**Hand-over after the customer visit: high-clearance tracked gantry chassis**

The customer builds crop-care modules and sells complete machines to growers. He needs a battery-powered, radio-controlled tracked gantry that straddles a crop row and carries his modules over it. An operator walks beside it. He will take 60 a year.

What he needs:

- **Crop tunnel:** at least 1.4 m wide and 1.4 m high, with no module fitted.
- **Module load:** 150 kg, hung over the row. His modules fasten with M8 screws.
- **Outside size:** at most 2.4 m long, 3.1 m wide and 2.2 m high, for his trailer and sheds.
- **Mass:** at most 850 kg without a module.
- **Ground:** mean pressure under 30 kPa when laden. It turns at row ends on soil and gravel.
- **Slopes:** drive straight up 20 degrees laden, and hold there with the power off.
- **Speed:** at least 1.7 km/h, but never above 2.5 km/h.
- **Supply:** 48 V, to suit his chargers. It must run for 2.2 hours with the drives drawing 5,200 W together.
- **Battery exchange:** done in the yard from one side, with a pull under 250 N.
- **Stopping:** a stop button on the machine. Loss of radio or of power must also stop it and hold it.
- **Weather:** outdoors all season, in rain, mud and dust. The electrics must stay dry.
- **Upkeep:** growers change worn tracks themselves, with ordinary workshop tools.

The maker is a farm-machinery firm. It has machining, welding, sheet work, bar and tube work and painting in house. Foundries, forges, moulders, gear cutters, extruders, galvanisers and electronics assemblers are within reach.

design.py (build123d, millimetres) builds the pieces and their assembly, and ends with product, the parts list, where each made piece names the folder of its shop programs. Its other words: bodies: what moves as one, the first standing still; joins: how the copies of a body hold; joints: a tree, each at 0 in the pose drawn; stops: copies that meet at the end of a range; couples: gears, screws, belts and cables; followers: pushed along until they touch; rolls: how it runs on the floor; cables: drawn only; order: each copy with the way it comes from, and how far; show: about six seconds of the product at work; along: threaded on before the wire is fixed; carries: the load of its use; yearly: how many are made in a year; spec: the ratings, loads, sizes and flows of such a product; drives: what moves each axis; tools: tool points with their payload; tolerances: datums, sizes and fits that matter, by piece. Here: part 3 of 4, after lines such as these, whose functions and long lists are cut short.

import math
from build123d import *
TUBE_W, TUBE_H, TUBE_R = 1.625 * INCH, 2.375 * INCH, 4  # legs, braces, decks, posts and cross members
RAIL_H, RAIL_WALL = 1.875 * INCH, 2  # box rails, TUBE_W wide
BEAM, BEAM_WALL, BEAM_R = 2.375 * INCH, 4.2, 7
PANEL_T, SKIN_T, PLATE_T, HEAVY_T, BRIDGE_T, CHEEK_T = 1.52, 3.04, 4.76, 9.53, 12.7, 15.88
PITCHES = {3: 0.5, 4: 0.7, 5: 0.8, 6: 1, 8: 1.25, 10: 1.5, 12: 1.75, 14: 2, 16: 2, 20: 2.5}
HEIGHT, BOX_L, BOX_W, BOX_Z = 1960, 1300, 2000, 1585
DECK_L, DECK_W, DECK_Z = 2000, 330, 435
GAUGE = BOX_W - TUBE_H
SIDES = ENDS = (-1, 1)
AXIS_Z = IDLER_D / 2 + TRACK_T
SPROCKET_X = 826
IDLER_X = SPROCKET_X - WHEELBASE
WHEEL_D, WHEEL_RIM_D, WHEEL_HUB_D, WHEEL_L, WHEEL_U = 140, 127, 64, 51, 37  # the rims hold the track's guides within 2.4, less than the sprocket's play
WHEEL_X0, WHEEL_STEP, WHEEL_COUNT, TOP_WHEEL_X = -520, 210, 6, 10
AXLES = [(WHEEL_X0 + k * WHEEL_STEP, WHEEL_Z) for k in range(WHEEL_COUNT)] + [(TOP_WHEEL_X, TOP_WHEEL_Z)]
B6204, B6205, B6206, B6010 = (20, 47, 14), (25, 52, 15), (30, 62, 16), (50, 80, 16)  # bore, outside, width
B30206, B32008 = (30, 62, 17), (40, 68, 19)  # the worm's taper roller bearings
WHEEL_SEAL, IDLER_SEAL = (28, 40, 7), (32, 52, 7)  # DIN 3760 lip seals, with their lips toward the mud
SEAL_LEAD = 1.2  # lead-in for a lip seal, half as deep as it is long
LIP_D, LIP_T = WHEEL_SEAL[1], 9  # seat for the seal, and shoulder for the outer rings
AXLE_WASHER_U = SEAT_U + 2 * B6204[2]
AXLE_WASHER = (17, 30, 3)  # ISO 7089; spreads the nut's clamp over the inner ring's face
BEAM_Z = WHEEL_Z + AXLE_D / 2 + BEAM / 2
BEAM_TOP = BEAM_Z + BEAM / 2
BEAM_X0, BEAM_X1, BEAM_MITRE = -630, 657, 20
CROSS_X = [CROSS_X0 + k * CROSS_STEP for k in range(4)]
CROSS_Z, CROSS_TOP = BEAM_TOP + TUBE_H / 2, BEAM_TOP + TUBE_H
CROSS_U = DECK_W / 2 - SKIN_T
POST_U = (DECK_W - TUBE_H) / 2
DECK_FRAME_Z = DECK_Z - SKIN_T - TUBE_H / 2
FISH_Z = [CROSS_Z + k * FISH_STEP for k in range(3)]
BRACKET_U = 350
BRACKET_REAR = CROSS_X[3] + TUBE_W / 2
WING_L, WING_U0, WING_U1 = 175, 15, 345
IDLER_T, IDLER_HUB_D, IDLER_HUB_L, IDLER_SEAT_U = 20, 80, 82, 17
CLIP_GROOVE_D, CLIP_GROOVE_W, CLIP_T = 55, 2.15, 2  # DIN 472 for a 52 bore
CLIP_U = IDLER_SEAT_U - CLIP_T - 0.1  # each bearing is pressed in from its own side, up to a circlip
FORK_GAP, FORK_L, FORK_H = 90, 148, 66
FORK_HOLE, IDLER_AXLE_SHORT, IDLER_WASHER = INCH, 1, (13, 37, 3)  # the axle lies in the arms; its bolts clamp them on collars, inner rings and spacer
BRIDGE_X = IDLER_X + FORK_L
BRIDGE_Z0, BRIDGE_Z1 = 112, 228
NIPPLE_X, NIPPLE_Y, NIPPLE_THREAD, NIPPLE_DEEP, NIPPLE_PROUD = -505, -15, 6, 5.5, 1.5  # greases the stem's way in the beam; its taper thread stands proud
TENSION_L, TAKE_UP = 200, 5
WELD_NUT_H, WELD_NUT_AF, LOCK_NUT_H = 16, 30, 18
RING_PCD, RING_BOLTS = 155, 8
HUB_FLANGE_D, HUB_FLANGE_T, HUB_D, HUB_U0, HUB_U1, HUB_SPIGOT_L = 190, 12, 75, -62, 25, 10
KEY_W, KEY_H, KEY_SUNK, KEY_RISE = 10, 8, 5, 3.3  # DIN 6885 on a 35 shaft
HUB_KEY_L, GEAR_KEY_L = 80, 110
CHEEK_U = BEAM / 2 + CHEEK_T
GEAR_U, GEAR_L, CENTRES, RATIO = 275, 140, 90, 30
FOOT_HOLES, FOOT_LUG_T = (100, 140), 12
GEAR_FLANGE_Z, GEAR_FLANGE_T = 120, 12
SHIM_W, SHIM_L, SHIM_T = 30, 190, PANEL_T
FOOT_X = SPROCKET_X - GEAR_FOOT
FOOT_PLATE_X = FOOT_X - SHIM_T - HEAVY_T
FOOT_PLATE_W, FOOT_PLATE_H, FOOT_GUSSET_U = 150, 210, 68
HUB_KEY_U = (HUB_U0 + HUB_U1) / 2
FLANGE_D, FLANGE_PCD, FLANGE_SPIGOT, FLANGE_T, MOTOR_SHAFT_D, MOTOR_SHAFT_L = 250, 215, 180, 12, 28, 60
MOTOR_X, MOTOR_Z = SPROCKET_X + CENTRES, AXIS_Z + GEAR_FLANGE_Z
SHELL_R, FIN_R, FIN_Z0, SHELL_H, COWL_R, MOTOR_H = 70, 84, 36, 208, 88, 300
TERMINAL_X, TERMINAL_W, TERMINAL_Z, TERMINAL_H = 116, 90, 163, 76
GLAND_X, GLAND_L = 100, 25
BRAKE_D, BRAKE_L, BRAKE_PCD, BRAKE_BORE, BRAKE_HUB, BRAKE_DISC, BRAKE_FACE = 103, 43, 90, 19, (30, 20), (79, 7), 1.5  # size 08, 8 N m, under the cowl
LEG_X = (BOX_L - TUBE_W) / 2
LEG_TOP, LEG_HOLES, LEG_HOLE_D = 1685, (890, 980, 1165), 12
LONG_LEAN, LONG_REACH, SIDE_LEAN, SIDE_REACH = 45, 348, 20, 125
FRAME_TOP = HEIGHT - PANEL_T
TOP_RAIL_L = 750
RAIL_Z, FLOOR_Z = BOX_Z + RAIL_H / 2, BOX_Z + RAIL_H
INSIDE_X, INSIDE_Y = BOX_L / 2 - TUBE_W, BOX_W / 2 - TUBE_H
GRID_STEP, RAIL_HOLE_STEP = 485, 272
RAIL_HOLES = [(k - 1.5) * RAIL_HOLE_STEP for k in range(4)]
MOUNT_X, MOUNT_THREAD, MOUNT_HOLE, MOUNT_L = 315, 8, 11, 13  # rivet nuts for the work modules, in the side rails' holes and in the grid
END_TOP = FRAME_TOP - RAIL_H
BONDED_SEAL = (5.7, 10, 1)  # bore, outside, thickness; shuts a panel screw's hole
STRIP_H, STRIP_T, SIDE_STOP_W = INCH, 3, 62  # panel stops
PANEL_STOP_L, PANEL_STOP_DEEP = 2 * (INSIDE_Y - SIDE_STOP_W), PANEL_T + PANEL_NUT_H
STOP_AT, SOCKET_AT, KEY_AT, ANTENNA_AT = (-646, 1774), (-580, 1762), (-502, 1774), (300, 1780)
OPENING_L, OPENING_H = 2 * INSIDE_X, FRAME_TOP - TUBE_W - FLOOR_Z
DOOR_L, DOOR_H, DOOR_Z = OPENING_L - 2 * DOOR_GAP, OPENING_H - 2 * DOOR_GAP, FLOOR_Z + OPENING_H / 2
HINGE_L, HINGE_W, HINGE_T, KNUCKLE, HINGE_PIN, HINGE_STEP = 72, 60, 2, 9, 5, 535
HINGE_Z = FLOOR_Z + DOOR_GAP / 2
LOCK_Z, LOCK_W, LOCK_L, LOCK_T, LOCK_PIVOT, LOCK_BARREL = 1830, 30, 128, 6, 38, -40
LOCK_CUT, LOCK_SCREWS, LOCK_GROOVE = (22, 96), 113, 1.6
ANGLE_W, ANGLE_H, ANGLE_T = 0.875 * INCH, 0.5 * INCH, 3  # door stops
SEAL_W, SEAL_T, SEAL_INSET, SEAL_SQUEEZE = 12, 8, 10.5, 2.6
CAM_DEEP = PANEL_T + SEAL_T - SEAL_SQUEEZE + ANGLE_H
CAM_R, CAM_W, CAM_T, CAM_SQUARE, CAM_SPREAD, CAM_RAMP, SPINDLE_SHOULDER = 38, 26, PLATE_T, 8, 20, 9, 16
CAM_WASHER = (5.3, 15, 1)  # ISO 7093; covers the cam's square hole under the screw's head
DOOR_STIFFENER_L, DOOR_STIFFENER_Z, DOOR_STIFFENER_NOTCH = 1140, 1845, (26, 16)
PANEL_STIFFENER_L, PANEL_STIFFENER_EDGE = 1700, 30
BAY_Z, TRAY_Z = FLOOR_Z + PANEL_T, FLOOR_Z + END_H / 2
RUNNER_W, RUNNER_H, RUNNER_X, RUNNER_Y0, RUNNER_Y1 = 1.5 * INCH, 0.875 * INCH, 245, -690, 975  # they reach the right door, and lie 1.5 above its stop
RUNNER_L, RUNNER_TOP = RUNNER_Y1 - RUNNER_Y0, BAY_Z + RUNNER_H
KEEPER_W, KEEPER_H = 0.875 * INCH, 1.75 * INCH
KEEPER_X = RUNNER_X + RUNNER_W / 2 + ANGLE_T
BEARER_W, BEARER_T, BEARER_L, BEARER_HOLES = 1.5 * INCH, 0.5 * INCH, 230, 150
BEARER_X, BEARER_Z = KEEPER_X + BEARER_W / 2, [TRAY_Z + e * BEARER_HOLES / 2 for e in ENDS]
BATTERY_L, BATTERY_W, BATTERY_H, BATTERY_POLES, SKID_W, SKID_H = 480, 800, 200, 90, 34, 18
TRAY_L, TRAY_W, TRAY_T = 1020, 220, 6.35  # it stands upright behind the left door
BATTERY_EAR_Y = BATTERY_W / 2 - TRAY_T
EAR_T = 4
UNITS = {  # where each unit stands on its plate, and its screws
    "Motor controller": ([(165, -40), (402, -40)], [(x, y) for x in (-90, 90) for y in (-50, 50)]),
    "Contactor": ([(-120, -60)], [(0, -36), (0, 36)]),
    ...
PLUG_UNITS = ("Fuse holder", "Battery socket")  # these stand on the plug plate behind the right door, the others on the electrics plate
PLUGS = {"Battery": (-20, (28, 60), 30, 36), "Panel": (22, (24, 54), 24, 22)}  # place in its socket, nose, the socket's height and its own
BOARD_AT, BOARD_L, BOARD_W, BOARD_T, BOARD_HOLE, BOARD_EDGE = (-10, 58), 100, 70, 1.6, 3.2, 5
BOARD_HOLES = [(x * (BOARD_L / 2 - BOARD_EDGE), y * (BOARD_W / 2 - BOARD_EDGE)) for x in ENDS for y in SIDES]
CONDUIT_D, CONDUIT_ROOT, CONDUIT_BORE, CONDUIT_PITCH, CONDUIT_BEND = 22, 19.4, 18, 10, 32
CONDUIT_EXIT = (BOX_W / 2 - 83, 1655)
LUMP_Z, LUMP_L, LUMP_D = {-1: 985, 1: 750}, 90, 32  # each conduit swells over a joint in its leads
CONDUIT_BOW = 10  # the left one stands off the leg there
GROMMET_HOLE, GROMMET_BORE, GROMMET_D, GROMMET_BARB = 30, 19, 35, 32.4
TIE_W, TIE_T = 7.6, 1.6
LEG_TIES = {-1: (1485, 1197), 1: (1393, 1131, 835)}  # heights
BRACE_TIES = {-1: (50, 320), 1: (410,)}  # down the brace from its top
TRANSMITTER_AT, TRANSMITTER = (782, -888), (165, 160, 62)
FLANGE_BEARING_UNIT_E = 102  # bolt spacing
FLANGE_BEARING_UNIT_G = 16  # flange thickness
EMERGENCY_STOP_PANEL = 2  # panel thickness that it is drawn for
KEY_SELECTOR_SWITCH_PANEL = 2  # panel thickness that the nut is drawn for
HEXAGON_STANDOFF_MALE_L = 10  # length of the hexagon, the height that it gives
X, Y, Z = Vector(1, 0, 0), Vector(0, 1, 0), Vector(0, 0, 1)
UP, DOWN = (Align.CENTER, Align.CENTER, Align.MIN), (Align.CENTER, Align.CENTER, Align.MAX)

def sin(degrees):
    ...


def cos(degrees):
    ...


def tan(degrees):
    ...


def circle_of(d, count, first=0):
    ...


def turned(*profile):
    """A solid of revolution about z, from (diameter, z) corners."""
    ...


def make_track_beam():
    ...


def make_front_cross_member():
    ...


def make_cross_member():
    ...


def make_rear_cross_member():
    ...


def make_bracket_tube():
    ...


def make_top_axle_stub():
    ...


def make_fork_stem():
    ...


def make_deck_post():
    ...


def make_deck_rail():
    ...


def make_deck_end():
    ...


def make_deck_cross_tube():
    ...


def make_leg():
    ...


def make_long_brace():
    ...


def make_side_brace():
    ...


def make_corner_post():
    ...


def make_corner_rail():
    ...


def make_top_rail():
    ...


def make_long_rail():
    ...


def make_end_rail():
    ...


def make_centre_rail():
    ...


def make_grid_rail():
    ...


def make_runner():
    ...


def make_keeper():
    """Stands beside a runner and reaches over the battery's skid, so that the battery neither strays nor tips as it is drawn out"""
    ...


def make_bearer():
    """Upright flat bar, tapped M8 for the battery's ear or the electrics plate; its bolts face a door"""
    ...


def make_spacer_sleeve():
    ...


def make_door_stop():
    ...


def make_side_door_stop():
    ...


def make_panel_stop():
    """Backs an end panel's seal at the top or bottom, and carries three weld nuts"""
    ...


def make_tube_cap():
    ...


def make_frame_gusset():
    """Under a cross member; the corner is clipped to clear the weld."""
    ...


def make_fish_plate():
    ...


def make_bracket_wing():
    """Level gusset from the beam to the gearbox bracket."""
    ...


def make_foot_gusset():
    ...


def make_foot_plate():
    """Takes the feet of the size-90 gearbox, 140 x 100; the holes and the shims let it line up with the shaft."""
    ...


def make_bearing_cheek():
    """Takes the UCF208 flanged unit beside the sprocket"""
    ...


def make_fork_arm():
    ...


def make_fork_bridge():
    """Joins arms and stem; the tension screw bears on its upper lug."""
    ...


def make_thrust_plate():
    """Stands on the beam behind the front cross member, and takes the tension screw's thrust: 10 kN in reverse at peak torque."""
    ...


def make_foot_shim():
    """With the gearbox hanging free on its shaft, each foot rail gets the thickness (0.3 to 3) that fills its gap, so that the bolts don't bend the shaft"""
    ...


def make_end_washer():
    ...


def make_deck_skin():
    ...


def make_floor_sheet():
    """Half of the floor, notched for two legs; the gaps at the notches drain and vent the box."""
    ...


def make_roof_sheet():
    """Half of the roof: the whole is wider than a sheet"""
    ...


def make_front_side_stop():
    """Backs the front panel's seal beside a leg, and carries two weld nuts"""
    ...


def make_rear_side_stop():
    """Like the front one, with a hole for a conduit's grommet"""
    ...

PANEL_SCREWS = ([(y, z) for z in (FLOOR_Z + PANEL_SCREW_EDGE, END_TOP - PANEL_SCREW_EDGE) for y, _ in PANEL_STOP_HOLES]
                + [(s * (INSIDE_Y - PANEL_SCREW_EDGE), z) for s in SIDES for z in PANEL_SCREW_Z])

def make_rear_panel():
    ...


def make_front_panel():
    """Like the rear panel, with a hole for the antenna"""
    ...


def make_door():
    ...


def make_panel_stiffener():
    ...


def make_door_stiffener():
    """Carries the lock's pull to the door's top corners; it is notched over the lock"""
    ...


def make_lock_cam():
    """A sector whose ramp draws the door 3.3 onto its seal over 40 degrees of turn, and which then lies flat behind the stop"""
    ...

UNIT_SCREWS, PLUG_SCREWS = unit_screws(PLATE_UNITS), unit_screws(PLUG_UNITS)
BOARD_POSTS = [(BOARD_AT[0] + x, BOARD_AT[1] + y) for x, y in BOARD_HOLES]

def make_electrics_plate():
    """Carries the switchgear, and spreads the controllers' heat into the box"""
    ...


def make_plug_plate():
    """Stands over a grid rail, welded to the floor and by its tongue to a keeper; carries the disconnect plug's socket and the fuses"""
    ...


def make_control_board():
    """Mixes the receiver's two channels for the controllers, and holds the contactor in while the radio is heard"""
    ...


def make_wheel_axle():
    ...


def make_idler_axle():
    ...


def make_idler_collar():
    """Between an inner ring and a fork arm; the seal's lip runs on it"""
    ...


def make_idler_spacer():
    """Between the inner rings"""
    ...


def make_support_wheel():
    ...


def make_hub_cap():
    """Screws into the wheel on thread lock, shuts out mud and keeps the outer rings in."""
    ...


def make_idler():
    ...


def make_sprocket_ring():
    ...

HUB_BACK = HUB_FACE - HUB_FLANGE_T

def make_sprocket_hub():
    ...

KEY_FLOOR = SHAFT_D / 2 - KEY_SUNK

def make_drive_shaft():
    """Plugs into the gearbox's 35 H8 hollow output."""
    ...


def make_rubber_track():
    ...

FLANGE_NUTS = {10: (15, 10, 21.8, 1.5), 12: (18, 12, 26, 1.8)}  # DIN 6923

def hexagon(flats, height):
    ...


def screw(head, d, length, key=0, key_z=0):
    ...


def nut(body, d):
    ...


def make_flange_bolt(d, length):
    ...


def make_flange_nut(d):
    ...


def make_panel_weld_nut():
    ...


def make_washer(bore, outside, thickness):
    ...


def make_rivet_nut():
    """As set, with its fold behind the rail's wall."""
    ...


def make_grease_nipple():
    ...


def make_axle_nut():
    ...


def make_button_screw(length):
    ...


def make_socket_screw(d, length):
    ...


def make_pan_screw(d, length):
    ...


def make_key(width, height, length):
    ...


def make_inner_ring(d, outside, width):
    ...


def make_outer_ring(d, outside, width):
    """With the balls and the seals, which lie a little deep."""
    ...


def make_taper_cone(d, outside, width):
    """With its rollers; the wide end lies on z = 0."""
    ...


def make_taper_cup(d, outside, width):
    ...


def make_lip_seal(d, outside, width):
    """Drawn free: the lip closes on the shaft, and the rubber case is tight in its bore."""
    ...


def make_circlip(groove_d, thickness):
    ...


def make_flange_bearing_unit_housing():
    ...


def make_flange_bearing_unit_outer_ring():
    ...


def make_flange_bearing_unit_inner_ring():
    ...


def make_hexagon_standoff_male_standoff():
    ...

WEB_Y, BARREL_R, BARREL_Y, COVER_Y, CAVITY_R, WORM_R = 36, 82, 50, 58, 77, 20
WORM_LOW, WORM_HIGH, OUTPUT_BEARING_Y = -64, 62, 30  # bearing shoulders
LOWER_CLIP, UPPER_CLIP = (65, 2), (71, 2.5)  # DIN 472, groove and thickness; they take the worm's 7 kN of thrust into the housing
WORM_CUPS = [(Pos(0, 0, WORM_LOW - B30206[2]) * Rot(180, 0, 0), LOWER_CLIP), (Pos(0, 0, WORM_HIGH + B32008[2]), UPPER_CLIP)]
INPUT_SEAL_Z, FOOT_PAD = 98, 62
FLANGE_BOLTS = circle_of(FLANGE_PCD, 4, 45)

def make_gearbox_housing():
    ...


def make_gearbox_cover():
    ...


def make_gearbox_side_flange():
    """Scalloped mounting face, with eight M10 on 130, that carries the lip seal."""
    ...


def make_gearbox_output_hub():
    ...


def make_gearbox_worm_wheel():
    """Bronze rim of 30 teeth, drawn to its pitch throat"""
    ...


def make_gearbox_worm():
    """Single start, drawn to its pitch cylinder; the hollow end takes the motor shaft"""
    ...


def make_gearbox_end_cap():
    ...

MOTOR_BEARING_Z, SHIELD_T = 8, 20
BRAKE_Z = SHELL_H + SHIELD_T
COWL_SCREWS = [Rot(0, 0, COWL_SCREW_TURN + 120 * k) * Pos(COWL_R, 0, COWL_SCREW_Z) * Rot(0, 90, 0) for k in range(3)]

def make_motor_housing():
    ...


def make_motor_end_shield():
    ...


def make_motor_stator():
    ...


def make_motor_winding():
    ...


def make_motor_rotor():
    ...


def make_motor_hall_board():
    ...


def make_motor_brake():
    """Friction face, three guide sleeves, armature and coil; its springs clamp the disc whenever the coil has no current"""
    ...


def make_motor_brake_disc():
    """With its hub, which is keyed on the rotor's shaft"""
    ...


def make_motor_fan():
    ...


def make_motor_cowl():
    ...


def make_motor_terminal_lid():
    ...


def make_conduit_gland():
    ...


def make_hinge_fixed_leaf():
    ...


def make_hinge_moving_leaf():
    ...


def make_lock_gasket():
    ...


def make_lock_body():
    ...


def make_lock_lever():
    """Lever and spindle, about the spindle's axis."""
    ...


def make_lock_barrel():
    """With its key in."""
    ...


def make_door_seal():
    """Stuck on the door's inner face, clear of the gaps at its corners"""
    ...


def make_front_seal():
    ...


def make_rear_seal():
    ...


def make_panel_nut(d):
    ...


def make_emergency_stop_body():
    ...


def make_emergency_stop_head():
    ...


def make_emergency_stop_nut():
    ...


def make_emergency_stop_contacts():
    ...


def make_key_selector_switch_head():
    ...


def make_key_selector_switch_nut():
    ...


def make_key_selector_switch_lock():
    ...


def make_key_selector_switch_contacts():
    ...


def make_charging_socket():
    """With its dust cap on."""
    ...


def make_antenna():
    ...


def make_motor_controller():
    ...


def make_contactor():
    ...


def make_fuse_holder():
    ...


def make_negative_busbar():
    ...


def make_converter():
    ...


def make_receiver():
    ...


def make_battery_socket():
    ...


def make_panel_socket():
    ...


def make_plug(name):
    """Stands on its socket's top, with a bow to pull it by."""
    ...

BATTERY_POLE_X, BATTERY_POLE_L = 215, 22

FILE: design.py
def make_battery():
    """It slides in on its skids by the right door, until its ears meet the bearers; 218 N draw it out by its handles."""
    skid_x, ear_z = RUNNER_X + RUNNER_W / 2 - 2 - SKID_W / 2, TRAY_Z - RUNNER_TOP
    with BuildPart() as battery:
        with BuildSketch(Plane.XY.offset(SKID_H)):
            RectangleRounded(BATTERY_L, BATTERY_W, 6)
        extrude(amount=BATTERY_H)
        with Locations((0, 0, SKID_H + BATTERY_H)):
            Box(BATTERY_L - 40, BATTERY_W - 40, 4, mode=Mode.SUBTRACT)
        with BuildSketch() as skids:
            with GridLocations(2 * skid_x, 1, 2, 1):
                Rectangle(SKID_W, BATTERY_W)
            chamfer(skids.vertices().group_by(Axis.Y)[0], 10)
        extrude(amount=SKID_H)
        with BuildSketch(Plane.XZ.offset(-BATTERY_W / 2)):
            with Locations((0, ear_z)):
                RectangleRounded(2 * BEARER_X + BEARER_W, BEARER_HOLES + 30, 5)
                with GridLocations(2 * BEARER_X, BEARER_HOLES, 2, 2):
                    Circle(10 / 2, mode=Mode.SUBTRACT)
        extrude(amount=TRAY_T)
        with BuildSketch(Plane.XY.offset(ear_z)):
            with Locations((-BATTERY_L / 4, BATTERY_W / 2), (BATTERY_L / 4, BATTERY_W / 2)):
                RectangleRounded(140, 110, 25)
                RectangleRounded(112, 82, 11, mode=Mode.SUBTRACT)
        extrude(amount=7, both=True)
        with Locations(*[(-BATTERY_POLE_X, BATTERY_W / 2, ear_z + e * BATTERY_POLES / 2) for e in ENDS]):
            Cylinder(14, BATTERY_POLE_L, rotation=(-90, 0, 0), align=UP)
    return battery.part


def make_transmitter():
    length, width, high = TRANSMITTER
    with BuildPart() as case:
        with BuildSketch():
            RectangleRounded(length, width, 22)
        extrude(amount=high)
        fillet(case.edges().group_by(Axis.Z)[-1], 10)
        with Locations((-25, 0, high)):
            with GridLocations(1, 80, 1, 2):
                Cylinder(24, 8, mode=Mode.SUBTRACT)
                with Locations((0, 0, -4)):
                    add(turned((0, 0), (22, 0), (12, 7), (4, 7), (4, 16), (9, 16), (9, 30), (0, 30)))
        with Locations((-length / 2, 0, high - 22)):
            with GridLocations(1, 34, 1, 4):
                with Locations(Rot(0, -90, 0)):
                    add(turned((0, -3), (14, -3), (14, 5), (5, 5), (6, 20), (0, 20)))
        with BuildSketch(Plane.XY.offset(12)):
            with Locations((-length / 2, 0)):
                RectangleRounded(60, 90, 14)
                RectangleRounded(50, 80, 9, mode=Mode.SUBTRACT)
        extrude(amount=5)
    return case.part


# ---------------------------------------------------------------- conduits and their ties

BRACE_TOP = DECK_Z + LONG_REACH / tan(LONG_LEAN)
DOWN_BRACE, OFF_BRACE = Vector(sin(LONG_LEAN), 0, -cos(LONG_LEAN)), Vector(cos(LONG_LEAN), 0, sin(LONG_LEAN))


def conduit_path(s, *inside):
    """From the box down the rear leg and its brace, and in a loop to the motor's gland; its leads come by more corners inside the box."""
    y, r, (exit_y, exit_z) = s * GAUGE / 2, CONDUIT_D / 2, CONDUIT_EXIT
    knee = Vector(BOX_L / 2 + r, y, BRACE_TOP + r * tan(LONG_LEAN / 2))
    gland = Vector(MOTOR_X + GLAND_X, s * (GAUGE / 2 + GEAR_U) + TERMINAL_W / 2 + 10, MOTOR_Z + TERMINAL_Z)
    loop = [(1050, -1005, 447), (1050, -1090, 438)] if s < 0 else [(1050, 1025, 415), (1078, 1200, 365), (1045, 1362, 372)]
    bow = [] if s < 0 else [knee + DOWN_BRACE * 200 + OFF_BRACE * 36, knee + DOWN_BRACE * 370]
    slack = [(knee.X, y, LEG_TIES[s][-1] - 70), (knee.X + CONDUIT_BOW, y, LUMP_Z[s])] if s < 0 else []
    corners = [*(inside or [(BOX_L / 2 - 70, s * exit_y, exit_z)]), (BOX_L / 2 + 25, s * exit_y, exit_z), (knee.X, y, 1520), *slack, knee, *bow, knee + DOWN_BRACE * 462, *loop, gland + Y * (45 if s < 0 else 65), gland]
    with BuildLine() as path:
        FilletPolyline(*corners, radius=CONDUIT_BEND)
    return path.wire()


def stations(path, count):
    """Evenly spaced planes square to a path, that don't twist about it."""
    planes, across = [], Z
    for k in range(count + 1):
        heading = path % (k / count)
        across = (across - heading * across.dot(heading)).normalized()
        planes.append(Plane(path @ (k / count), x_dir=across, z_dir=heading))
    return planes


def corrugated_conduit(s):
    path = conduit_path(s)
    planes = stations(path, 2 * round(path.length / CONDUIT_PITCH))
    lump = min((plane.origin for plane in planes), key=lambda at: abs(at.Z - LUMP_Z[s]))
    swell = lambda away: (LUMP_D - CONDUIT_D) * cos(180 * away / LUMP_L) if away < LUMP_L / 2 else 0
    ribs = [Wire.make_circle(((CONDUIT_ROOT if k % 2 else CONDUIT_D) + swell((plane.origin - lump).length)) / 2, plane) for k, plane in enumerate(planes)]
    with BuildPart() as conduit:
        add(Solid.make_loft(ribs, ruled=True))
        with BuildSketch(planes[0]):
            Circle(CONDUIT_BORE / 2)
        sweep(path=path, mode=Mode.SUBTRACT)
    return conduit.part


def make_left_conduit():
    return corrugated_conduit(-1)


def make_right_conduit():
    return corrugated_conduit(1)


def make_grommet():
    """Pushed in from outside. Drawn free: it is tight in its hole and on the conduit."""
    groove, face = GROMMET_HOLE + 1, SKIN_T / 2
    return turned((GROMMET_BORE, face + 3), (GROMMET_D - 2, face + 3), (GROMMET_D, face + 2), (GROMMET_D, face), (groove, face), (groove, -face), (GROMMET_BARB, -face), (GROMMET_HOLE - 2, -face - 10), (GROMMET_BORE, -face - 10))


def make_cable_tie():
    """Closed round a tube and the conduit on its +x face."""
    centre = (TUBE_W + CONDUIT_D) / 2
    with BuildSketch() as bundle:
        RectangleRounded(TUBE_W, TUBE_H, TUBE_R)
        lean, reach = math.degrees(math.atan2(TUBE_H / 2 - TUBE_R, TUBE_W / 2 - TUBE_R - centre)), math.hypot(TUBE_H / 2 - TUBE_R, TUBE_W / 2 - TUBE_R - centre)
        square = lean - math.degrees(math.acos((CONDUIT_D / 2 - TUBE_R) / reach))
        strap = [(TUBE_W / 2 - TUBE_R + TUBE_R * cos(square), TUBE_H / 2 - TUBE_R + TUBE_R * sin(square)), (centre + CONDUIT_D / 2 * cos(square), CONDUIT_D / 2 * sin(square))]
        Polygon(*[(x, -y) for x, y in strap], *reversed(strap), align=None)
        with Locations((centre, 0)):
            Circle(CONDUIT_D / 2)
    with BuildPart() as tie:
        with BuildSketch():
            offset(bundle.sketch, TIE_T)
            with Locations((centre + CONDUIT_D / 2 + 4, 0)):
                Rectangle(7, 10)
            add(bundle.sketch, mode=Mode.SUBTRACT)
        extrude(amount=TIE_W / 2, both=True)
    return tie.part


# ---------------------------------------------------------------- where every copy stands; lists run from the left side to the right

def place(point, z=Z, x=X):
    return Plane(Vector(point), x_dir=x, z_dir=z).location


def at(s, x, u, z):
    """A point of the track unit on side s."""
    return Vector(x, s * (GAUGE / 2 + u), z)


def upright(point, thickness, x=X):
    """For a plate whose y points up and whose middle plane holds the point."""
    return place(Vector(point) - x.cross(Z) * thickness / 2, x.cross(Z), x)


def brace(point, way, depth, lean, reach):
    """For a brace that leans against the leg's face above the point; way points from the leg to its foot."""
    return place(Vector(point) + way * (reach - depth / 2 / cos(lean)), Z * cos(lean) - way * sin(lean), way * cos(lean) + Z * sin(lean))


def on_each(frames, *spots):
    return [frame * spot for frame in frames for spot in spots]


def end_face(e, y, z, sunk=0):
    return place((e * (BOX_L / 2 - sunk), y, z), e * X, e * Y)


def brace_tie(s, down):
    return place(Vector(BOX_L / 2, s * GAUGE / 2, BRACE_TOP) + DOWN_BRACE * down - OFF_BRACE * TUBE_W / 2, DOWN_BRACE, OFF_BRACE)


FLIP = Rot(180, 0, 0)
CORNERS = [(s, e) for s in SIDES for e in ENDS]
WHEELS = [place(at(s, x, 0, z) + w * WHEEL_U * Y, w * Y) for s in SIDES for x, z in AXLES for w in SIDES]
IDLERS = [place(at(s, IDLER_X, 0, AXIS_Z), Y) for s in SIDES]
SHAFTS = [place(at(s, SPROCKET_X, 0, AXIS_Z), s * Y) for s in SIDES]
GEARBOXES = [Pos(at(s, SPROCKET_X, GEAR_U, AXIS_Z)) for s in SIDES]
GEAR_FACES = on_each(GEARBOXES, Rot(90, 0, 0), Rot(-90, 0, 0))
WORMS = on_each(GEARBOXES, Pos(CENTRES, 0, 0))
MOTORS = on_each(WORMS, Pos(0, 0, GEAR_FLANGE_Z))
DOORS = [place((0, s * BOX_W / 2, 0), s * Y, -s * X) for s in SIDES]  # y is the height, z points out
LOCKS = on_each(DOORS, Pos(0, LOCK_Z))
SPINDLES = on_each(LOCKS, Pos(0, LOCK_PIVOT))
HINGES = on_each(DOORS, *[Pos(k * HINGE_STEP, HINGE_Z) for k in (-1, 0, 1)])
TRAY = place((0, RUNNER_Y0 - TRAY_T, TRAY_Z), -Y)  # y is the height, z points to the left door
PLUG_BAY = place((-KEEPER_X, GRID_STEP + TRAY_T / 2, TRAY_Z), Y, -X)  # x leads away from the keeper, y is the height, z points to the right door
BOARD = TRAY * Pos(*BOARD_AT, HEXAGON_STANDOFF_MALE_L)
BEARER_FACES = list(zip(SIDES, (RUNNER_Y0, BATTERY_EAR_Y)))
IDLER_FACES = on_each(IDLERS, FLIP, Pos())
FLANGE_UP, FLANGE_DOWN = Rot(-90, 0, 0), Rot(0, 0, 180) * Rot(-90, 0, 0)
STOP, SOCKET, KEY, ANTENNA = end_face(1, *STOP_AT), end_face(1, *SOCKET_AT), end_face(1, *KEY_AT), end_face(-1, *ANTENNA_AT)
POSTS = [(s, x, w) for s in SIDES for x in CROSS_X for w in SIDES]
CAPS = [(k, w * CROSS_U, CROSS_Z) for k in range(3) for w in SIDES] + [(3, -CROSS_U, CROSS_Z), (3, BRACKET_U, CROSS_Z), (3, BRACKET_U, BEAM_Z)]  # cross member, u, z
GUSSETS = [(k, w) for k in range(4) for w in SIDES if (k, w) != (3, 1)]
FISH_X = TUBE_W / 2 + PLATE_T
FOOT_BOLTS = [(s, GEAR_U + a * FOOT_HOLES[0] / 2, AXIS_Z + b * FOOT_HOLES[1] / 2) for s in SIDES for a in SIDES for b in SIDES]
NUT_X = CROSS_X[0] + TUBE_W / 2 + CHEEK_T
SIDE_STOP_X = BOX_L / 2 - PANEL_STOP_DEEP - SKIN_T / 2
UNSCREW = NUT_X + WELD_NUT_H + LOCK_NUT_H - BRIDGE_X
KEY_SPOT = Rot(0, 90, 0) * Pos(0, 0, KEY_FLOOR)

PLACES = {
    "Track beam": [place(at(s, BEAM_X0, 0, BEAM_Z), X, Z) for s in SIDES],
    "Wheel axle": [place(at(s, x, 0, z), Y) for s in SIDES for x, z in AXLES],
    "Top axle stub": [place(at(s, TOP_WHEEL_X, 0, BEAM_TOP)) for s in SIDES],
    "Front cross member": [place(at(s, CROSS_X[0], -CROSS_U, CROSS_Z), s * Y) for s in SIDES],
    "Cross member": [place(at(s, x, -CROSS_U, CROSS_Z), s * Y) for s in SIDES for x in CROSS_X[1:3]],
    "Rear cross member": [place(at(s, CROSS_X[3], -CROSS_U, CROSS_Z), s * Y) for s in SIDES],
    "Bracket tube": [place(at(s, CROSS_X[3], BEAM / 2, BEAM_Z), s * Y) for s in SIDES],
    "Tube cap": [place(at(s, CROSS_X[k], u, z), math.copysign(1, s * u) * Y) for s in SIDES for k, u, z in CAPS],
    "Frame gusset": [upright(at(s, CROSS_X[k], w * BEAM / 2, BEAM_TOP), HEAVY_T, s * w * Y) for s in SIDES for k, w in GUSSETS],
    "Bracket wing": [place(at(s, CROSS_X[3] - TUBE_W / 2, WING_U0, BEAM_TOP + (PLATE_T if s > 0 else 0)), -s * Z, -X) for s in SIDES],
    "Bearing cheek": [upright(at(s, SPROCKET_X, CHEEK_U - CHEEK_T / 2, AXIS_Z), CHEEK_T) for s in SIDES],
    "Foot gusset": [upright(at(s, BRACKET_REAR, GEAR_U + w * FOOT_GUSSET_U, AXIS_Z), PLATE_T) for s in SIDES for w in SIDES],
    "Foot plate": [upright(at(s, FOOT_PLATE_X + HEAVY_T / 2, GEAR_U, AXIS_Z), HEAVY_T, Y) for s in SIDES],
    "Foot shim": [upright(at(s, FOOT_X - SHIM_T / 2, GEAR_U + w * FOOT_HOLES[0] / 2, AXIS_Z), SHIM_T, -s * w * Y) for s in SIDES for w in SIDES],
    "Grease nipple": [place(at(s, NIPPLE_X, 0, BEAM_TOP + NIPPLE_PROUD) + NIPPLE_Y * Y, Z, -Y) for s in SIDES],
    "Thrust plate": [place(at(s, NUT_X - CHEEK_T, 0, CROSS_Z), X, Y) for s in SIDES],
    "Weld nut": [place(at(s, NUT_X, 0, CROSS_Z), X, Y) for s in SIDES],
    "Tension lock nut": [place(at(s, NUT_X + WELD_NUT_H, 0, CROSS_Z), X, Z) for s in SIDES],
    "Tension screw": [place(at(s, BRIDGE_X + TENSION_L, 0, CROSS_Z), X, Y) for s in SIDES],
    "Support wheel": WHEELS,
    "Wheel bearing inner ring": on_each(WHEELS, Pos(0, 0, LIP_T), Pos(0, 0, LIP_T + B6204[2])),
    "Wheel seal": on_each(WHEELS, Pos(0, 0, SEAL_LEAD)),
    "Axle washer": on_each(WHEELS, Pos(0, 0, AXLE_WASHER_U - WHEEL_U)),
    "Axle nut": on_each(WHEELS, Pos(0, 0, AXLE_WASHER_U + AXLE_WASHER[2] - WHEEL_U)),
    "Hub cap": on_each(WHEELS, Pos(0, 0, WHEEL_L)),
    "Fork stem": [place(at(s, BRIDGE_X, 0, BEAM_Z), X, Z) for s in SIDES],
    "Fork bridge": [upright(at(s, BRIDGE_X - BRIDGE_T / 2, 0, BRIDGE_Z0), BRIDGE_T, Y) for s in SIDES],
    "Fork arm": [upright(at(s, IDLER_X, 0, AXIS_Z) + w * (FORK_GAP + HEAVY_T) / 2 * Y, HEAVY_T) for s in SIDES for w in SIDES],
    "Idler": IDLERS,
    "Idler axle": on_each(IDLERS, Pos(0, 0, IDLER_AXLE_SHORT / 2)),
    "Idler spacer": on_each(IDLERS, Pos(0, 0, -IDLER_SEAT_U)),
    "Idler bearing inner ring": on_each(IDLER_FACES, Pos(0, 0, IDLER_SEAT_U)),
    "Idler circlip": on_each(IDLER_FACES, Pos(0, 0, CLIP_U + 0.05)),
    "Idler seal": on_each(IDLER_FACES, Pos(0, 0, IDLER_HUB_L / 2 - SEAL_LEAD) * FLIP),
    "Idler collar": on_each(IDLER_FACES, Pos(0, 0, FORK_GAP / 2) * FLIP),
    "Idler washer": on_each(IDLER_FACES, Pos(0, 0, FORK_GAP / 2 + HEAVY_T)),
    "Idler bolt": on_each(IDLER_FACES, Pos(0, 0, FORK_GAP / 2 + HEAVY_T + IDLER_WASHER[2])),
    "Drive shaft": SHAFTS,
    "Sprocket hub": SHAFTS,
    "Sprocket ring": SHAFTS,
    "Sprocket screw, thread lock": on_each(SHAFTS, *[Pos(x, y, HUB_BACK) * FLIP for x, y in circle_of(RING_PCD, RING_BOLTS)]),
    "Hub key": on_each(SHAFTS, Pos(0, 0, HUB_KEY_U) * KEY_SPOT),
    "Gearbox key": on_each(SHAFTS, Pos(0, 0, GEAR_U) * KEY_SPOT),
    "End washer": on_each(SHAFTS, Pos(0, 0, GEAR_U + GEAR_L / 2)),
    "Hub washer": on_each(SHAFTS, Pos(0, 0, HUB_U0) * FLIP),
    "Shaft end bolt": on_each(SHAFTS, Pos(0, 0, HUB_U0 - HEAVY_T) * FLIP, Pos(0, 0, GEAR_U + GEAR_L / 2 + HEAVY_T)),
    "Flanged bearing unit housing": on_each(SHAFTS, Pos(0, 0, CHEEK_U)),
    "Bearing unit bolt, thread lock": on_each(SHAFTS, *[Pos(a * FLANGE_BEARING_UNIT_E / 2, b * FLANGE_BEARING_UNIT_E / 2, CHEEK_U + FLANGE_BEARING_UNIT_G) for a in ENDS for b in SIDES]),
    "Rubber track": [Pos(at(s, SPROCKET_X, 0, AXIS_Z)) for s in SIDES],
    "Gearbox housing": GEARBOXES,
    "Gearbox cover": GEAR_FACES,
    "Gearbox side flange": GEAR_FACES,
    "Gearbox output seal": on_each(GEAR_FACES, Pos(0, 0, COVER_Y + 0.5)),
    "Gearbox output bearing inner ring": on_each(GEAR_FACES, Pos(0, 0, OUTPUT_BEARING_Y)),
    "Gearbox output hub": GEAR_FACES[::2],
    "Gearbox worm wheel": GEAR_FACES[::2],
    "Gearbox worm": WORMS,
    "Gearbox lower bearing inner ring": on_each(WORMS, Pos(0, 0, WORM_LOW) * FLIP),
    "Gearbox upper bearing inner ring": on_each(WORMS, Pos(0, 0, WORM_HIGH)),
    **{f"Gearbox {end} circlip": on_each(WORMS, back) for end, (back, _) in zip(("lower", "upper"), WORM_CUPS)},
    "Gearbox input seal": on_each(WORMS, Pos(0, 0, INPUT_SEAL_Z)),
    "Gearbox end cap": WORMS,
    "Gearbox bolt": [place(at(s, FOOT_PLATE_X, u, z), -X, Y) for s, u, z in FOOT_BOLTS],
    "Gearbox nut": [place(at(s, FOOT_X + FOOT_LUG_T, u, z), X, Y) for s, u, z in FOOT_BOLTS],
    "Motor housing": MOTORS,
    "Motor drive bearing inner ring": on_each(MOTORS, Pos(0, 0, MOTOR_BEARING_Z)),
    "Motor fan bearing inner ring": on_each(MOTORS, Pos(0, 0, SHELL_H)),
    "Motor brake": on_each(MOTORS, Pos(0, 0, BRAKE_Z)),
    "Motor brake disc": on_each(MOTORS, Pos(0, 0, BRAKE_Z + BRAKE_FACE)),
    "Motor cowl screw": on_each(MOTORS, *COWL_SCREWS),
    "Motor conduit gland": on_each(MOTORS, place((GLAND_X, TERMINAL_W / 2, TERMINAL_Z), Y)),
    "Motor bolt": on_each(MOTORS, *[Pos(x, y, FLANGE_T) for x, y in FLANGE_BOLTS]),

    "Fish plate": [upright(at(s, x + e * (FISH_X - PLATE_T / 2), w * POST_U, FISH_Z[1]), PLATE_T, Y) for s, x, w in POSTS for e in ENDS],
    "Post bolt": [place(at(s, x + FISH_X, w * POST_U, z), X, Y) for s, x, w in POSTS for z in FISH_Z],
    "Spacer sleeve": [place(at(s, x, w * POST_U, z), X, Y) for s, x, w in POSTS for z in FISH_Z],
    "Post nut": [place(at(s, x - FISH_X, w * POST_U, z), -X, Y) for s, x, w in POSTS for z in FISH_Z],
    "Deck post": [place(at(s, x, w * POST_U, CROSS_TOP)) for s, x, w in POSTS],
    "Deck rail": [place(at(s, (TUBE_W - DECK_L) / 2, w * (DECK_W - TUBE_W) / 2, DECK_FRAME_Z), X, s * w * Y) for s in SIDES for w in SIDES],
    "Deck end": [place(at(s, e * (DECK_L - TUBE_W) / 2, (TUBE_W - DECK_W) / 2, DECK_FRAME_Z), s * Y, e * X) for s, e in CORNERS],
    "Deck cross tube": [place(at(s, x, TUBE_W - DECK_W / 2, DECK_FRAME_Z), s * Y) for s in SIDES for x in (-LEG_X, *CROSS_X[1:3], LEG_X)],
    "Deck skin": [place(at(s, 0, 0, DECK_Z - SKIN_T)) for s in SIDES],
    "Leg": [place(at(s, e * LEG_X, 0, DECK_Z), Z, s * X) for s, e in CORNERS],
    "Long brace": [brace(at(s, e * BOX_L / 2, 0, DECK_Z), e * X, TUBE_W, LONG_LEAN, LONG_REACH) for s, e in CORNERS],
    "Side brace": [brace(at(s, e * LEG_X, w * TUBE_H / 2, DECK_Z), s * w * Y, TUBE_H, SIDE_LEAN, SIDE_REACH) for s, e in CORNERS for w in SIDES],
    "Long rail": [place((-INSIDE_X, y, z), X, Y) for y, z in ((-(BOX_W - TUBE_W) / 2, RAIL_Z), ((BOX_W - TUBE_W) / 2, RAIL_Z), (0, END_TOP + RAIL_H / 2))],
    "End rail": [place((e * LEG_X, -INSIDE_Y, z), Y) for z in (RAIL_Z, END_TOP + RAIL_H / 2) for e in ENDS],
    "Centre rail": [place((0, TUBE_W - BOX_W / 2, RAIL_Z), Y)],
    "Grid rail": [place((e * TUBE_W / 2, k * GRID_STEP, RAIL_Z), e * X, e * Y) for e in ENDS for k in (-1, 0, 1)],
    "Rivet nut": [place((x, y, BOX_Z), -Z) for x, y in [*[(x, s * (BOX_W - TUBE_W) / 2) for s in SIDES for x in RAIL_HOLES], *[(e * MOUNT_X, k * GRID_STEP) for e in ENDS for k in (-1, 0, 1)]]],
    "Corner post": [place(at(s, e * LEG_X, 0, LEG_TOP), Z, e * X) for s, e in CORNERS],
    "Corner rail": [place(at(s, e * TOP_RAIL_L / 2, 0, FRAME_TOP - TUBE_W / 2), e * X, Z) for s, e in CORNERS],
    "Top rail": [place(at(s, -TOP_RAIL_L / 2, 0, FRAME_TOP - TUBE_W / 2), X, Z) for s in SIDES],
    "Floor sheet": [place((0, 0, FLOOR_Z), Z, s * X) for s in SIDES],
    "Roof sheet": [place((0, 0, FRAME_TOP), Z, s * X) for s in SIDES],
    "Runner": [place((e * RUNNER_X, RUNNER_Y0, BAY_Z + RUNNER_H / 2), Y) for e in ENDS],
    "Keeper": [place((e * KEEPER_X, RUNNER_Y0 + RUNNER_L / 2, BAY_Z + KEEPER_H), -Z, -e * Y) for e in ENDS],
    "Bearer": [place((e * BEARER_X, y, BAY_Z), s * Y, -s * X) for s, y in BEARER_FACES for e in ENDS],
    "Panel stop": [end_face(e, 0, z, PANEL_STOP_DEEP + STRIP_T) * Rot(0, 0, turn) for e in ENDS for z, turn in ((FLOOR_Z + STRIP_H / 2, 0), (END_TOP - STRIP_H / 2, 180))],
    **{f"{end} side stop": [place((e * SIDE_STOP_X, s * INSIDE_Y, FLOOR_Z), -s * X, -s * Y) for s in SIDES] for end, e in zip(("Front", "Rear"), ENDS)},
    "Panel nut": [end_face(e, y, z, PANEL_STOP_DEEP) for e in ENDS for y, z in PANEL_SCREWS],
    "Front seal": [end_face(-1, 0, FLOOR_Z, PANEL_T)],
    "Rear seal": [end_face(1, 0, FLOOR_Z, PANEL_T)],
    "Front panel": [end_face(-1, 0, FLOOR_Z, PANEL_T)],
    "Rear panel": [end_face(1, 0, FLOOR_Z, PANEL_T)],
    "Panel stiffener": [end_face(e, 0, z, PANEL_T) * turn for e in ENDS for z, turn in ((FLOOR_Z + PANEL_STIFFENER_EDGE, FLANGE_UP), (END_TOP - PANEL_STIFFENER_EDGE, FLANGE_DOWN))],
    "Panel screw washer": [end_face(e, y, z) for e in ENDS for y, z in PANEL_SCREWS],
    "Panel screw, thread lock": [end_face(e, y, z, -BONDED_SEAL[2]) for e in ENDS for y, z in PANEL_SCREWS],
    "Door": on_each(DOORS, Pos(0, DOOR_Z) * Rot(0, 180, 0)),
    "Door stiffener": on_each(DOORS, Pos(0, DOOR_STIFFENER_Z, -PANEL_T) * FLANGE_DOWN),
    "Door stop": on_each(DOORS, *[Pos(0, DOOR_Z + e * (OPENING_H / 2 - ANGLE_W), -CAM_DEEP) * Rot(0, 0, 90 - 90 * e) for e in ENDS]),
    "Side door stop": [door * Pos(-s * e * (OPENING_L / 2 - ANGLE_W), DOOR_Z, -CAM_DEEP) * Rot(0, 0, 90 * s * e) for s, door in zip(SIDES, DOORS) for e in ENDS],
    "Door seal": on_each(DOORS, Pos(0, DOOR_Z, -PANEL_T - SEAL_T)),
    "Hinge fixed leaf": HINGES,
    "Hinge moving leaf": HINGES,
    "Lock body": LOCKS,
    "Lock gasket": LOCKS,
    "Lock barrel": LOCKS,
    "Lock lever": SPINDLES,
    "Lock cam": on_each(SPINDLES, Pos(0, 0, -CAM_DEEP - CAM_T)),
    "Cam washer": on_each(SPINDLES, Pos(0, 0, -CAM_DEEP - CAM_T) * FLIP),
    "Cam screw, thread lock": on_each(SPINDLES, Pos(0, 0, -CAM_DEEP - CAM_T - CAM_WASHER[2]) * FLIP),
    "Lock screw, thread lock": on_each(LOCKS, *[Pos(0, e * LOCK_SCREWS / 2, -PANEL_T) * FLIP for e in ENDS]),
    "Battery": [Pos(0, 0, RUNNER_TOP)],
    "Electrics plate": [TRAY * Pos(0, 0, -TRAY_T)],
    "Plug plate": [PLUG_BAY * Pos(0, 0, -TRAY_T)],
    "Bearer bolt": [place((e * BEARER_X, y + s * TRAY_T, z), s * Y) for s, y in BEARER_FACES for e in ENDS for z in BEARER_Z],
    **{name: [(PLUG_BAY if name in PLUG_UNITS else TRAY) * Pos(*spot) for spot in spots] for name, (spots, _) in UNITS.items()},
    **{f"{name} plug": [(PLUG_BAY if name == "Battery" else TRAY) * Pos(*UNITS[f"{name} socket"][0][0]) * Pos(x, 0, high)] for name, (x, _, high, _) in PLUGS.items()},
    "Unit screw, nylon patch": [*[TRAY * Pos(x, y, EAR_T) for x, y in UNIT_SCREWS], *[PLUG_BAY * Pos(x, y, EAR_T) for x, y in PLUG_SCREWS]],
    "Standoff": [TRAY * Pos(x, y) for x, y in BOARD_POSTS],
    "Control board": [BOARD],
    "Board screw, thread lock": [BOARD * Pos(x, y, BOARD_T) for x, y in BOARD_HOLES],
    **{f"Emergency stop {part}": [STOP] for part in ("body", "head", "contacts")},
    "Emergency stop nut": [STOP * Pos(0, 0, EMERGENCY_STOP_PANEL - PANEL_T)],
    **{f"Key switch {part}": [KEY] for part in ("head", "lock", "contacts")},
    "Key switch nut": [KEY * Pos(0, 0, KEY_SELECTOR_SWITCH_PANEL - PANEL_T)],
    "Charging socket": [SOCKET],
    "Charging socket nut": [SOCKET],
    "Antenna": [ANTENNA],
    "Antenna nut": [ANTENNA],
    "Grommet": [place((SIDE_STOP_X, s * CONDUIT_EXIT[0], CONDUIT_EXIT[1]), X, Y) for s in SIDES],
    "Transmitter": [Pos(*TRANSMITTER_AT, DECK_Z)],
    "Left conduit": [Pos()],
    "Right conduit": [Pos()],
    "Cable tie": [tie for s in SIDES for tie in [*(place(at(s, LEG_X, 0, z)) for z in LEG_TIES[s]), *(brace_tie(s, down) for down in BRACE_TIES[s])]],
}
PLACES |= {name.replace("inner", "outer"): spots for name, spots in PLACES.items() if name.endswith("inner ring")}
PLACES |= {f"Flanged bearing unit {part} ring": PLACES["Flanged bearing unit housing"] for part in ("outer", "inner")}
PLACES |= {f"Motor {part}": MOTORS for part in ("stator", "winding", "rotor", "end shield", "Hall board", "fan", "cowl", "terminal lid")}


def copies(name, piece):
    return [spot * piece for spot in PLACES[name]]


if __name__ == "__main__":
    assembly = Compound(children=[
        *copies("Track beam", make_track_beam()),  # Track beam
        *copies("Wheel axle", make_wheel_axle()),  # Wheel axle
        *copies("Top axle stub", make_top_axle_stub()),  # Top axle stub
        *copies("Front cross member", make_front_cross_member()),  # Front cross member
        *copies("Cross member", make_cross_member()),  # Cross member
        *copies("Rear cross member", make_rear_cross_member()),  # Rear cross member
        *copies("Bracket tube", make_bracket_tube()),  # Bracket tube
        *copies("Tube cap", make_tube_cap()),  # Tube cap
        *copies("Frame gusset", make_frame_gusset()),  # Frame gusset
        *copies("Bracket wing", make_bracket_wing()),  # Bracket wing
        *copies("Bearing cheek", make_bearing_cheek()),  # Bearing cheek
        *copies("Foot gusset", make_foot_gusset()),  # Foot gusset
        *copies("Foot plate", make_foot_plate()),  # Foot plate
        *copies("Foot shim", make_foot_shim()),  # Foot shim
        *copies("Thrust plate", make_thrust_plate()),  # Thrust plate
        *copies("Weld nut", nut(hexagon(WELD_NUT_AF, WELD_NUT_H), 20)),  # Weld nut
        *copies("Tension lock nut", nut(hexagon(30, LOCK_NUT_H), 20)),  # Tension lock nut
        *copies("Tension screw", screw(hexagon(30, 12.5), 20, TENSION_L)),  # Tension screw
        *copies("Grease nipple", make_grease_nipple()),  # Grease nipple
        *copies("Support wheel", make_support_wheel()),  # Support wheel
        *copies("Wheel bearing inner ring", make_inner_ring(*B6204)),  # Wheel bearing inner ring
        *copies("Wheel bearing outer ring", make_outer_ring(*B6204)),  # Wheel bearing outer ring
        *copies("Wheel seal", make_lip_seal(*WHEEL_SEAL)),  # Wheel seal
        *copies("Axle washer", make_washer(*AXLE_WASHER)),  # Axle washer
        *copies("Axle nut", make_axle_nut()),  # Axle nut
        *copies("Hub cap", make_hub_cap()),  # Hub cap
        *copies("Fork stem", make_fork_stem()),  # Fork stem
        *copies("Fork bridge", make_fork_bridge()),  # Fork bridge
        *copies("Fork arm", make_fork_arm()),  # Fork arm
        *copies("Idler", make_idler()),  # Idler
        *copies("Idler axle", make_idler_axle()),  # Idler axle
        *copies("Idler spacer", make_idler_spacer()),  # Idler spacer
        *copies("Idler collar", make_idler_collar()),  # Idler collar
        *copies("Idler bearing inner ring", make_inner_ring(*B6205)),  # Idler bearing inner ring
        *copies("Idler bearing outer ring", make_outer_ring(*B6205)),  # Idler bearing outer ring
        *copies("Idler circlip", make_circlip(CLIP_GROOVE_D, CLIP_T)),  # Idler circlip
        *copies("Idler seal", make_lip_seal(*IDLER_SEAL)),  # Idler seal
        *copies("Idler washer", make_washer(*IDLER_WASHER)),  # Idler washer
        *copies("Idler bolt", make_flange_bolt(12, 25)),  # Idler bolt
        *copies("Drive shaft", make_drive_shaft()),  # Drive shaft
        *copies("Sprocket hub", make_sprocket_hub()),  # Sprocket hub
        *copies("Sprocket ring", make_sprocket_ring()),  # Sprocket ring
        *copies("Sprocket screw, thread lock", make_socket_screw(10, 30)),  # Sprocket screw, thread lock
        *copies("Hub key", make_key(KEY_W, KEY_H, HUB_KEY_L)),  # Hub key
        *copies("Gearbox key", make_key(KEY_W, KEY_H, GEAR_KEY_L)),  # Gearbox key
        *copies("End washer", make_end_washer()),  # End washer
        *copies("Hub washer", make_end_washer()),  # Hub washer
        *copies("Shaft end bolt", make_flange_bolt(12, 30)),  # Shaft end bolt
        *copies("Flanged bearing unit housing", make_flange_bearing_unit_housing()),  # Flanged bearing unit housing
        *copies("Flanged bearing unit outer ring", make_flange_bearing_unit_outer_ring()),  # Flanged bearing unit outer ring
        *copies("Flanged bearing unit inner ring", make_flange_bearing_unit_inner_ring()),  # Flanged bearing unit inner ring
        *copies("Bearing unit bolt, thread lock", screw(hexagon(21, 8.8), 14, 30)),  # Bearing unit bolt, thread lock
        *copies("Rubber track", make_rubber_track()),  # Rubber track
        *copies("Gearbox housing", make_gearbox_housing()),  # Gearbox housing
        *copies("Gearbox cover", make_gearbox_cover()),  # Gearbox cover
        *copies("Gearbox side flange", make_gearbox_side_flange()),  # Gearbox side flange
        *copies("Gearbox output seal", make_lip_seal(B6010[0], 72, 8)),  # Gearbox output seal
        *copies("Gearbox output bearing inner ring", make_inner_ring(*B6010)),  # Gearbox output bearing inner ring
        *copies("Gearbox output bearing outer ring", make_outer_ring(*B6010)),  # Gearbox output bearing outer ring
        *copies("Gearbox output hub", make_gearbox_output_hub()),  # Gearbox output hub
        *copies("Gearbox worm wheel", make_gearbox_worm_wheel()),  # Gearbox worm wheel
        *copies("Gearbox worm", make_gearbox_worm()),  # Gearbox worm
        *copies("Gearbox lower bearing inner ring", make_taper_cone(*B30206)),  # Gearbox lower bearing inner ring
        *copies("Gearbox lower bearing outer ring", make_taper_cup(*B30206)),  # Gearbox lower bearing outer ring
        *copies("Gearbox upper bearing inner ring", make_taper_cone(*B32008)),  # Gearbox upper bearing inner ring
        *copies("Gearbox upper bearing outer ring", make_taper_cup(*B32008)),  # Gearbox upper bearing outer ring
        *copies("Gearbox lower circlip", make_circlip(*LOWER_CLIP)),  # Gearbox lower circlip
        *copies("Gearbox upper circlip", make_circlip(*UPPER_CLIP)),  # Gearbox upper circlip
        *copies("Gearbox input seal", make_lip_seal(*B32008[:2], 8)),  # Gearbox input seal
        *copies("Gearbox end cap", make_gearbox_end_cap()),  # Gearbox end cap
        *copies("Gearbox bolt", make_flange_bolt(12, 40)),  # Gearbox bolt
        *copies("Gearbox nut", make_flange_nut(12)),  # Gearbox nut
        *copies("Motor housing", make_motor_housing()),  # Motor housing
        *copies("Motor stator", make_motor_stator()),  # Motor stator
        *copies("Motor winding", make_motor_winding()),  # Motor winding
        *copies("Motor rotor", make_motor_rotor()),  # Motor rotor
        *copies("Motor end shield", make_motor_end_shield()),  # Motor end shield
        *copies("Motor Hall board", make_motor_hall_board()),  # Motor Hall board
        *copies("Motor brake", make_motor_brake()),  # Motor brake
        *copies("Motor brake disc", make_motor_brake_disc()),  # Motor brake disc
        *copies("Motor fan", make_motor_fan()),  # Motor fan
        *copies("Motor cowl", make_motor_cowl()),  # Motor cowl
        *copies("Motor terminal lid", make_motor_terminal_lid()),  # Motor terminal lid
        *copies("Motor drive bearing inner ring", make_inner_ring(*B6206)),  # Motor drive bearing inner ring
        *copies("Motor drive bearing outer ring", make_outer_ring(*B6206)),  # Motor drive bearing outer ring
        *copies("Motor fan bearing inner ring", make_inner_ring(*B6205)),  # Motor fan bearing inner ring
        *copies("Motor fan bearing outer ring", make_outer_ring(*B6205)),  # Motor fan bearing outer ring
        *copies("Motor cowl screw", make_pan_screw(5, 10)),  # Motor cowl screw
        *copies("Motor conduit gland", make_conduit_gland()),  # Motor conduit gland
        *copies("Motor bolt", make_flange_bolt(12, 25)),  # Motor bolt
        *copies("Fish plate", make_fish_plate()),  # Fish plate
        *copies("Spacer sleeve", make_spacer_sleeve()),  # Spacer sleeve
        *copies("Post bolt", make_flange_bolt(10, 65)),  # Post bolt
        *copies("Post nut", make_flange_nut(10)),  # Post nut
        *copies("Deck post", make_deck_post()),  # Deck post
        *copies("Deck rail", make_deck_rail()),  # Deck rail
        *copies("Deck end", make_deck_end()),  # Deck end
        *copies("Deck cross tube", make_deck_cross_tube()),  # Deck cross tube
        *copies("Deck skin", make_deck_skin()),  # Deck skin
        *copies("Leg", make_leg()),  # Leg
        *copies("Long brace", make_long_brace()),  # Long brace
        *copies("Side brace", make_side_brace()),  # Side brace
        *copies("Long rail", make_long_rail()),  # Long rail
        *copies("End rail", make_end_rail()),  # End rail
        *copies("Centre rail", make_centre_rail()),  # Centre rail
        *copies("Grid rail", make_grid_rail()),  # Grid rail
        *copies("Rivet nut", make_rivet_nut()),  # Rivet nut
        *copies("Corner post", make_corner_post()),  # Corner post
        *copies("Corner rail", make_corner_rail()),  # Corner rail
        *copies("Top rail", make_top_rail()),  # Top rail
        *copies("Floor sheet", make_floor_sheet()),  # Floor sheet
        *copies("Roof sheet", make_roof_sheet()),  # Roof sheet
        *copies("Runner", make_runner()),  # Runner
        *copies("Keeper", make_keeper()),  # Keeper
        *copies("Bearer", make_bearer()),  # Bearer
        *copies("Panel stop", make_panel_stop()),  # Panel stop
        *copies("Front side stop", make_front_side_stop()),  # Front side stop
        *copies("Rear side stop", make_rear_side_stop()),  # Rear side stop
        *copies("Panel nut", make_panel_weld_nut()),  # Panel nut
        *copies("Front seal", make_front_seal()),  # Front seal
        *copies("Rear seal", make_rear_seal()),  # Rear seal
        *copies("Front panel", make_front_panel()),  # Front panel
        *copies("Rear panel", make_rear_panel()),  # Rear panel
        *copies("Panel stiffener", make_panel_stiffener()),  # Panel stiffener
        *copies("Panel screw washer", make_washer(*BONDED_SEAL)),  # Panel screw washer
        *copies("Panel screw, thread lock", make_button_screw(8)),  # Panel screw, thread lock
        *copies("Door", make_door()),  # Door
        *copies("Door stiffener", make_door_stiffener()),  # Door stiffener
        *copies("Door stop", make_door_stop()),  # Door stop
        *copies("Side door stop", make_side_door_stop()),  # Side door stop
        *copies("Door seal", make_door_seal()),  # Door seal
        *copies("Hinge fixed leaf", make_hinge_fixed_leaf()),  # Hinge fixed leaf
        *copies("Hinge moving leaf", make_hinge_moving_leaf()),  # Hinge moving leaf
        *copies("Lock body", make_lock_body()),  # Lock body
        *copies("Lock gasket", make_lock_gasket()),  # Lock gasket
        *copies("Lock barrel", make_lock_barrel()),  # Lock barrel
        *copies("Lock lever", make_lock_lever()),  # Lock lever
        *copies("Lock cam", make_lock_cam()),  # Lock cam
        *copies("Cam washer", make_washer(*CAM_WASHER)),  # Cam washer
        *copies("Cam screw, thread lock", make_pan_screw(5, 10)),  # Cam screw, thread lock
        *copies("Lock screw, thread lock", make_pan_screw(4, 6)),  # Lock screw, thread lock
        *copies("Battery", make_battery()),  # Battery
        *copies("Electrics plate", make_electrics_plate()),  # Electrics plate
        *copies("Plug plate", make_plug_plate()),  # Plug plate
        *copies("Bearer bolt", make_flange_bolt(8, 16)),  # Bearer bolt
        *copies("Motor controller", make_motor_controller()),  # Motor controller
        *copies("Contactor", make_contactor()),  # Contactor
        *copies("Fuse holder", make_fuse_holder()),  # Fuse holder
        *copies("Negative busbar", make_negative_busbar()),  # Negative busbar
        *copies("Converter", make_converter()),  # Converter
        *copies("Receiver", make_receiver()),  # Receiver
        *copies("Battery socket", make_battery_socket()),  # Battery socket
        *copies("Battery plug", make_plug("Battery")),  # Battery plug
        *copies("Panel socket", make_panel_socket()),  # Panel socket
        *copies("Panel plug", make_plug("Panel")),  # Panel plug
        *copies("Unit screw, nylon patch", make_button_screw(10)),  # Unit screw, nylon patch
        *copies("Standoff", make_hexagon_standoff_male_standoff()),  # Standoff
        *copies("Control board", make_control_board()),  # Control board
        *copies("Board screw, thread lock", make_pan_screw(3, 6)),  # Board screw, thread lock
        *copies("Emergency stop body", make_emergency_stop_body()),  # Emergency stop body
        *copies("Emergency stop head", make_emergency_stop_head()),  # Emergency stop head
        *copies("Emergency stop nut", make_emergency_stop_nut()),  # Emergency stop nut
        *copies("Emergency stop contacts", make_emergency_stop_contacts()),  # Emergency stop contacts
        *copies("Key switch head", make_key_selector_switch_head()),  # Key switch head
        *copies("Key switch lock", make_key_selector_switch_lock()),  # Key switch lock
        *copies("Key switch nut", make_key_selector_switch_nut()),  # Key switch nut
        *copies("Key switch contacts", make_key_selector_switch_contacts()),  # Key switch contacts
        *copies("Charging socket", make_charging_socket()),  # Charging socket
        *copies("Charging socket nut", make_panel_nut(20)),  # Charging socket nut
        *copies("Antenna", make_antenna()),  # Antenna
        *copies("Antenna nut", make_panel_nut(6)),  # Antenna nut
        *copies("Transmitter", make_transmitter()),  # Transmitter
        *copies("Grommet", make_grommet()),  # Grommet
        *copies("Left conduit", make_left_conduit()),  # Left conduit
        *copies("Right conduit", make_right_conduit()),  # Right conduit
        *copies("Cable tie", make_cable_tie()),  # Cable tie
    ])


# ---------------------------------------------------------------- the product

def every(*pieces):
    return [f"{piece}-{k + 1}" for piece in pieces for k in range(len(PLACES[piece]))]


def share(k, parts, *pieces):
    """The k-th of so many equal shares of each piece's copies: of two, a side."""
    return [name for piece in pieces for name in every(piece)[k * len(PLACES[piece]) // parts:(k + 1) * len(PLACES[piece]) // parts]]


def joined(how, many, few):
    """Joins each copy of the one piece to its copy of the other, which has as many or fewer."""
    a, b = every(many), every(few)
    return [[name, b[k * len(b) // len(a)], how] for k, name in enumerate(a)]


def made(material, finish, *names):
    return {name: {"folder": name.lower().replace(" ", "_"), "material": material, "finish": finish} for name in names}


def bought(what, material, finish, grams=None, threads=None):
    return {"bought": what, "material": material, "finish": finish, **({"grams": grams} if grams else {}), **({"threads": threads} if threads else {})}


def thread(male, d, start, end, pitch=None):
    """From point to point, or from z to z on the axis."""
    start, end = ([0, 0, p] if isinstance(p, (int, float)) else list(p) for p in (start, end))
    return {"male": male, "d": d, "pitch": pitch or PITCHES[d], "from": start, "to": end}


def flange_bolt(d, length, finish="zinc steel", lock=", with a thread lock patch"):
    return bought(f"hex flange bolt M{d} x {length}, class 8.8, zinc plated, DIN 6921{lock}", "steel, class 8.8", finish, threads=[thread(True, d, -2 * PITCHES[d], -length)])


def flange_nut(d, finish):
    return bought(f"serrated flange nut M{d}, class 8, zinc plated, DIN 6923", "steel, class 8", finish, threads=[thread(False, d, 0, FLANGE_NUTS[d][1])])


def unit(what, prefix, parts):
    return {f"{prefix} {part}": bought(what, *entry) for part, entry in parts.items()}


def rings(name, grams):
    return {f"{name} bearing {ring} ring": ("bearing steel 100Cr6", "bright steel", round(grams * part)) for ring, part in (("inner", 0.35), ("outer", 0.65))}


def panel_nut(d, pitch):
    return ("pa6", "grey plastic", 3, [thread(False, d, -PANEL_T, -PANEL_T - 5, pitch)])


STEEL, GREEN, BLACK, BLUE, DARK = "mild steel S235", "#5fc81e paint", "black paint", "#1650a8 paint", "black zinc steel"
PIECES = {
    **made(STEEL, BLACK, "Track beam", "Front cross member", "Cross member", "Rear cross member", "Bracket tube", "Top axle stub", "Tube cap", "Frame gusset", "Bracket wing", "Bearing cheek", "Foot gusset",
           "Foot plate", "Thrust plate", "Fork stem", "Fork bridge", "Fork arm", "Fish plate", "Spacer sleeve", "Deck post", "Deck rail", "Deck end", "Deck cross tube", "Deck skin"),
    **made("structural steel S355", GREEN, "Leg", "Corner post", "End rail"),
    **made(STEEL, GREEN, "Long brace", "Side brace", "Long rail", "Centre rail", "Grid rail", "Corner rail", "Top rail", "Runner", "Keeper", "Bearer", "Plug plate",
           "Panel stop", "Front side stop", "Rear side stop", "Door stop", "Side door stop"),
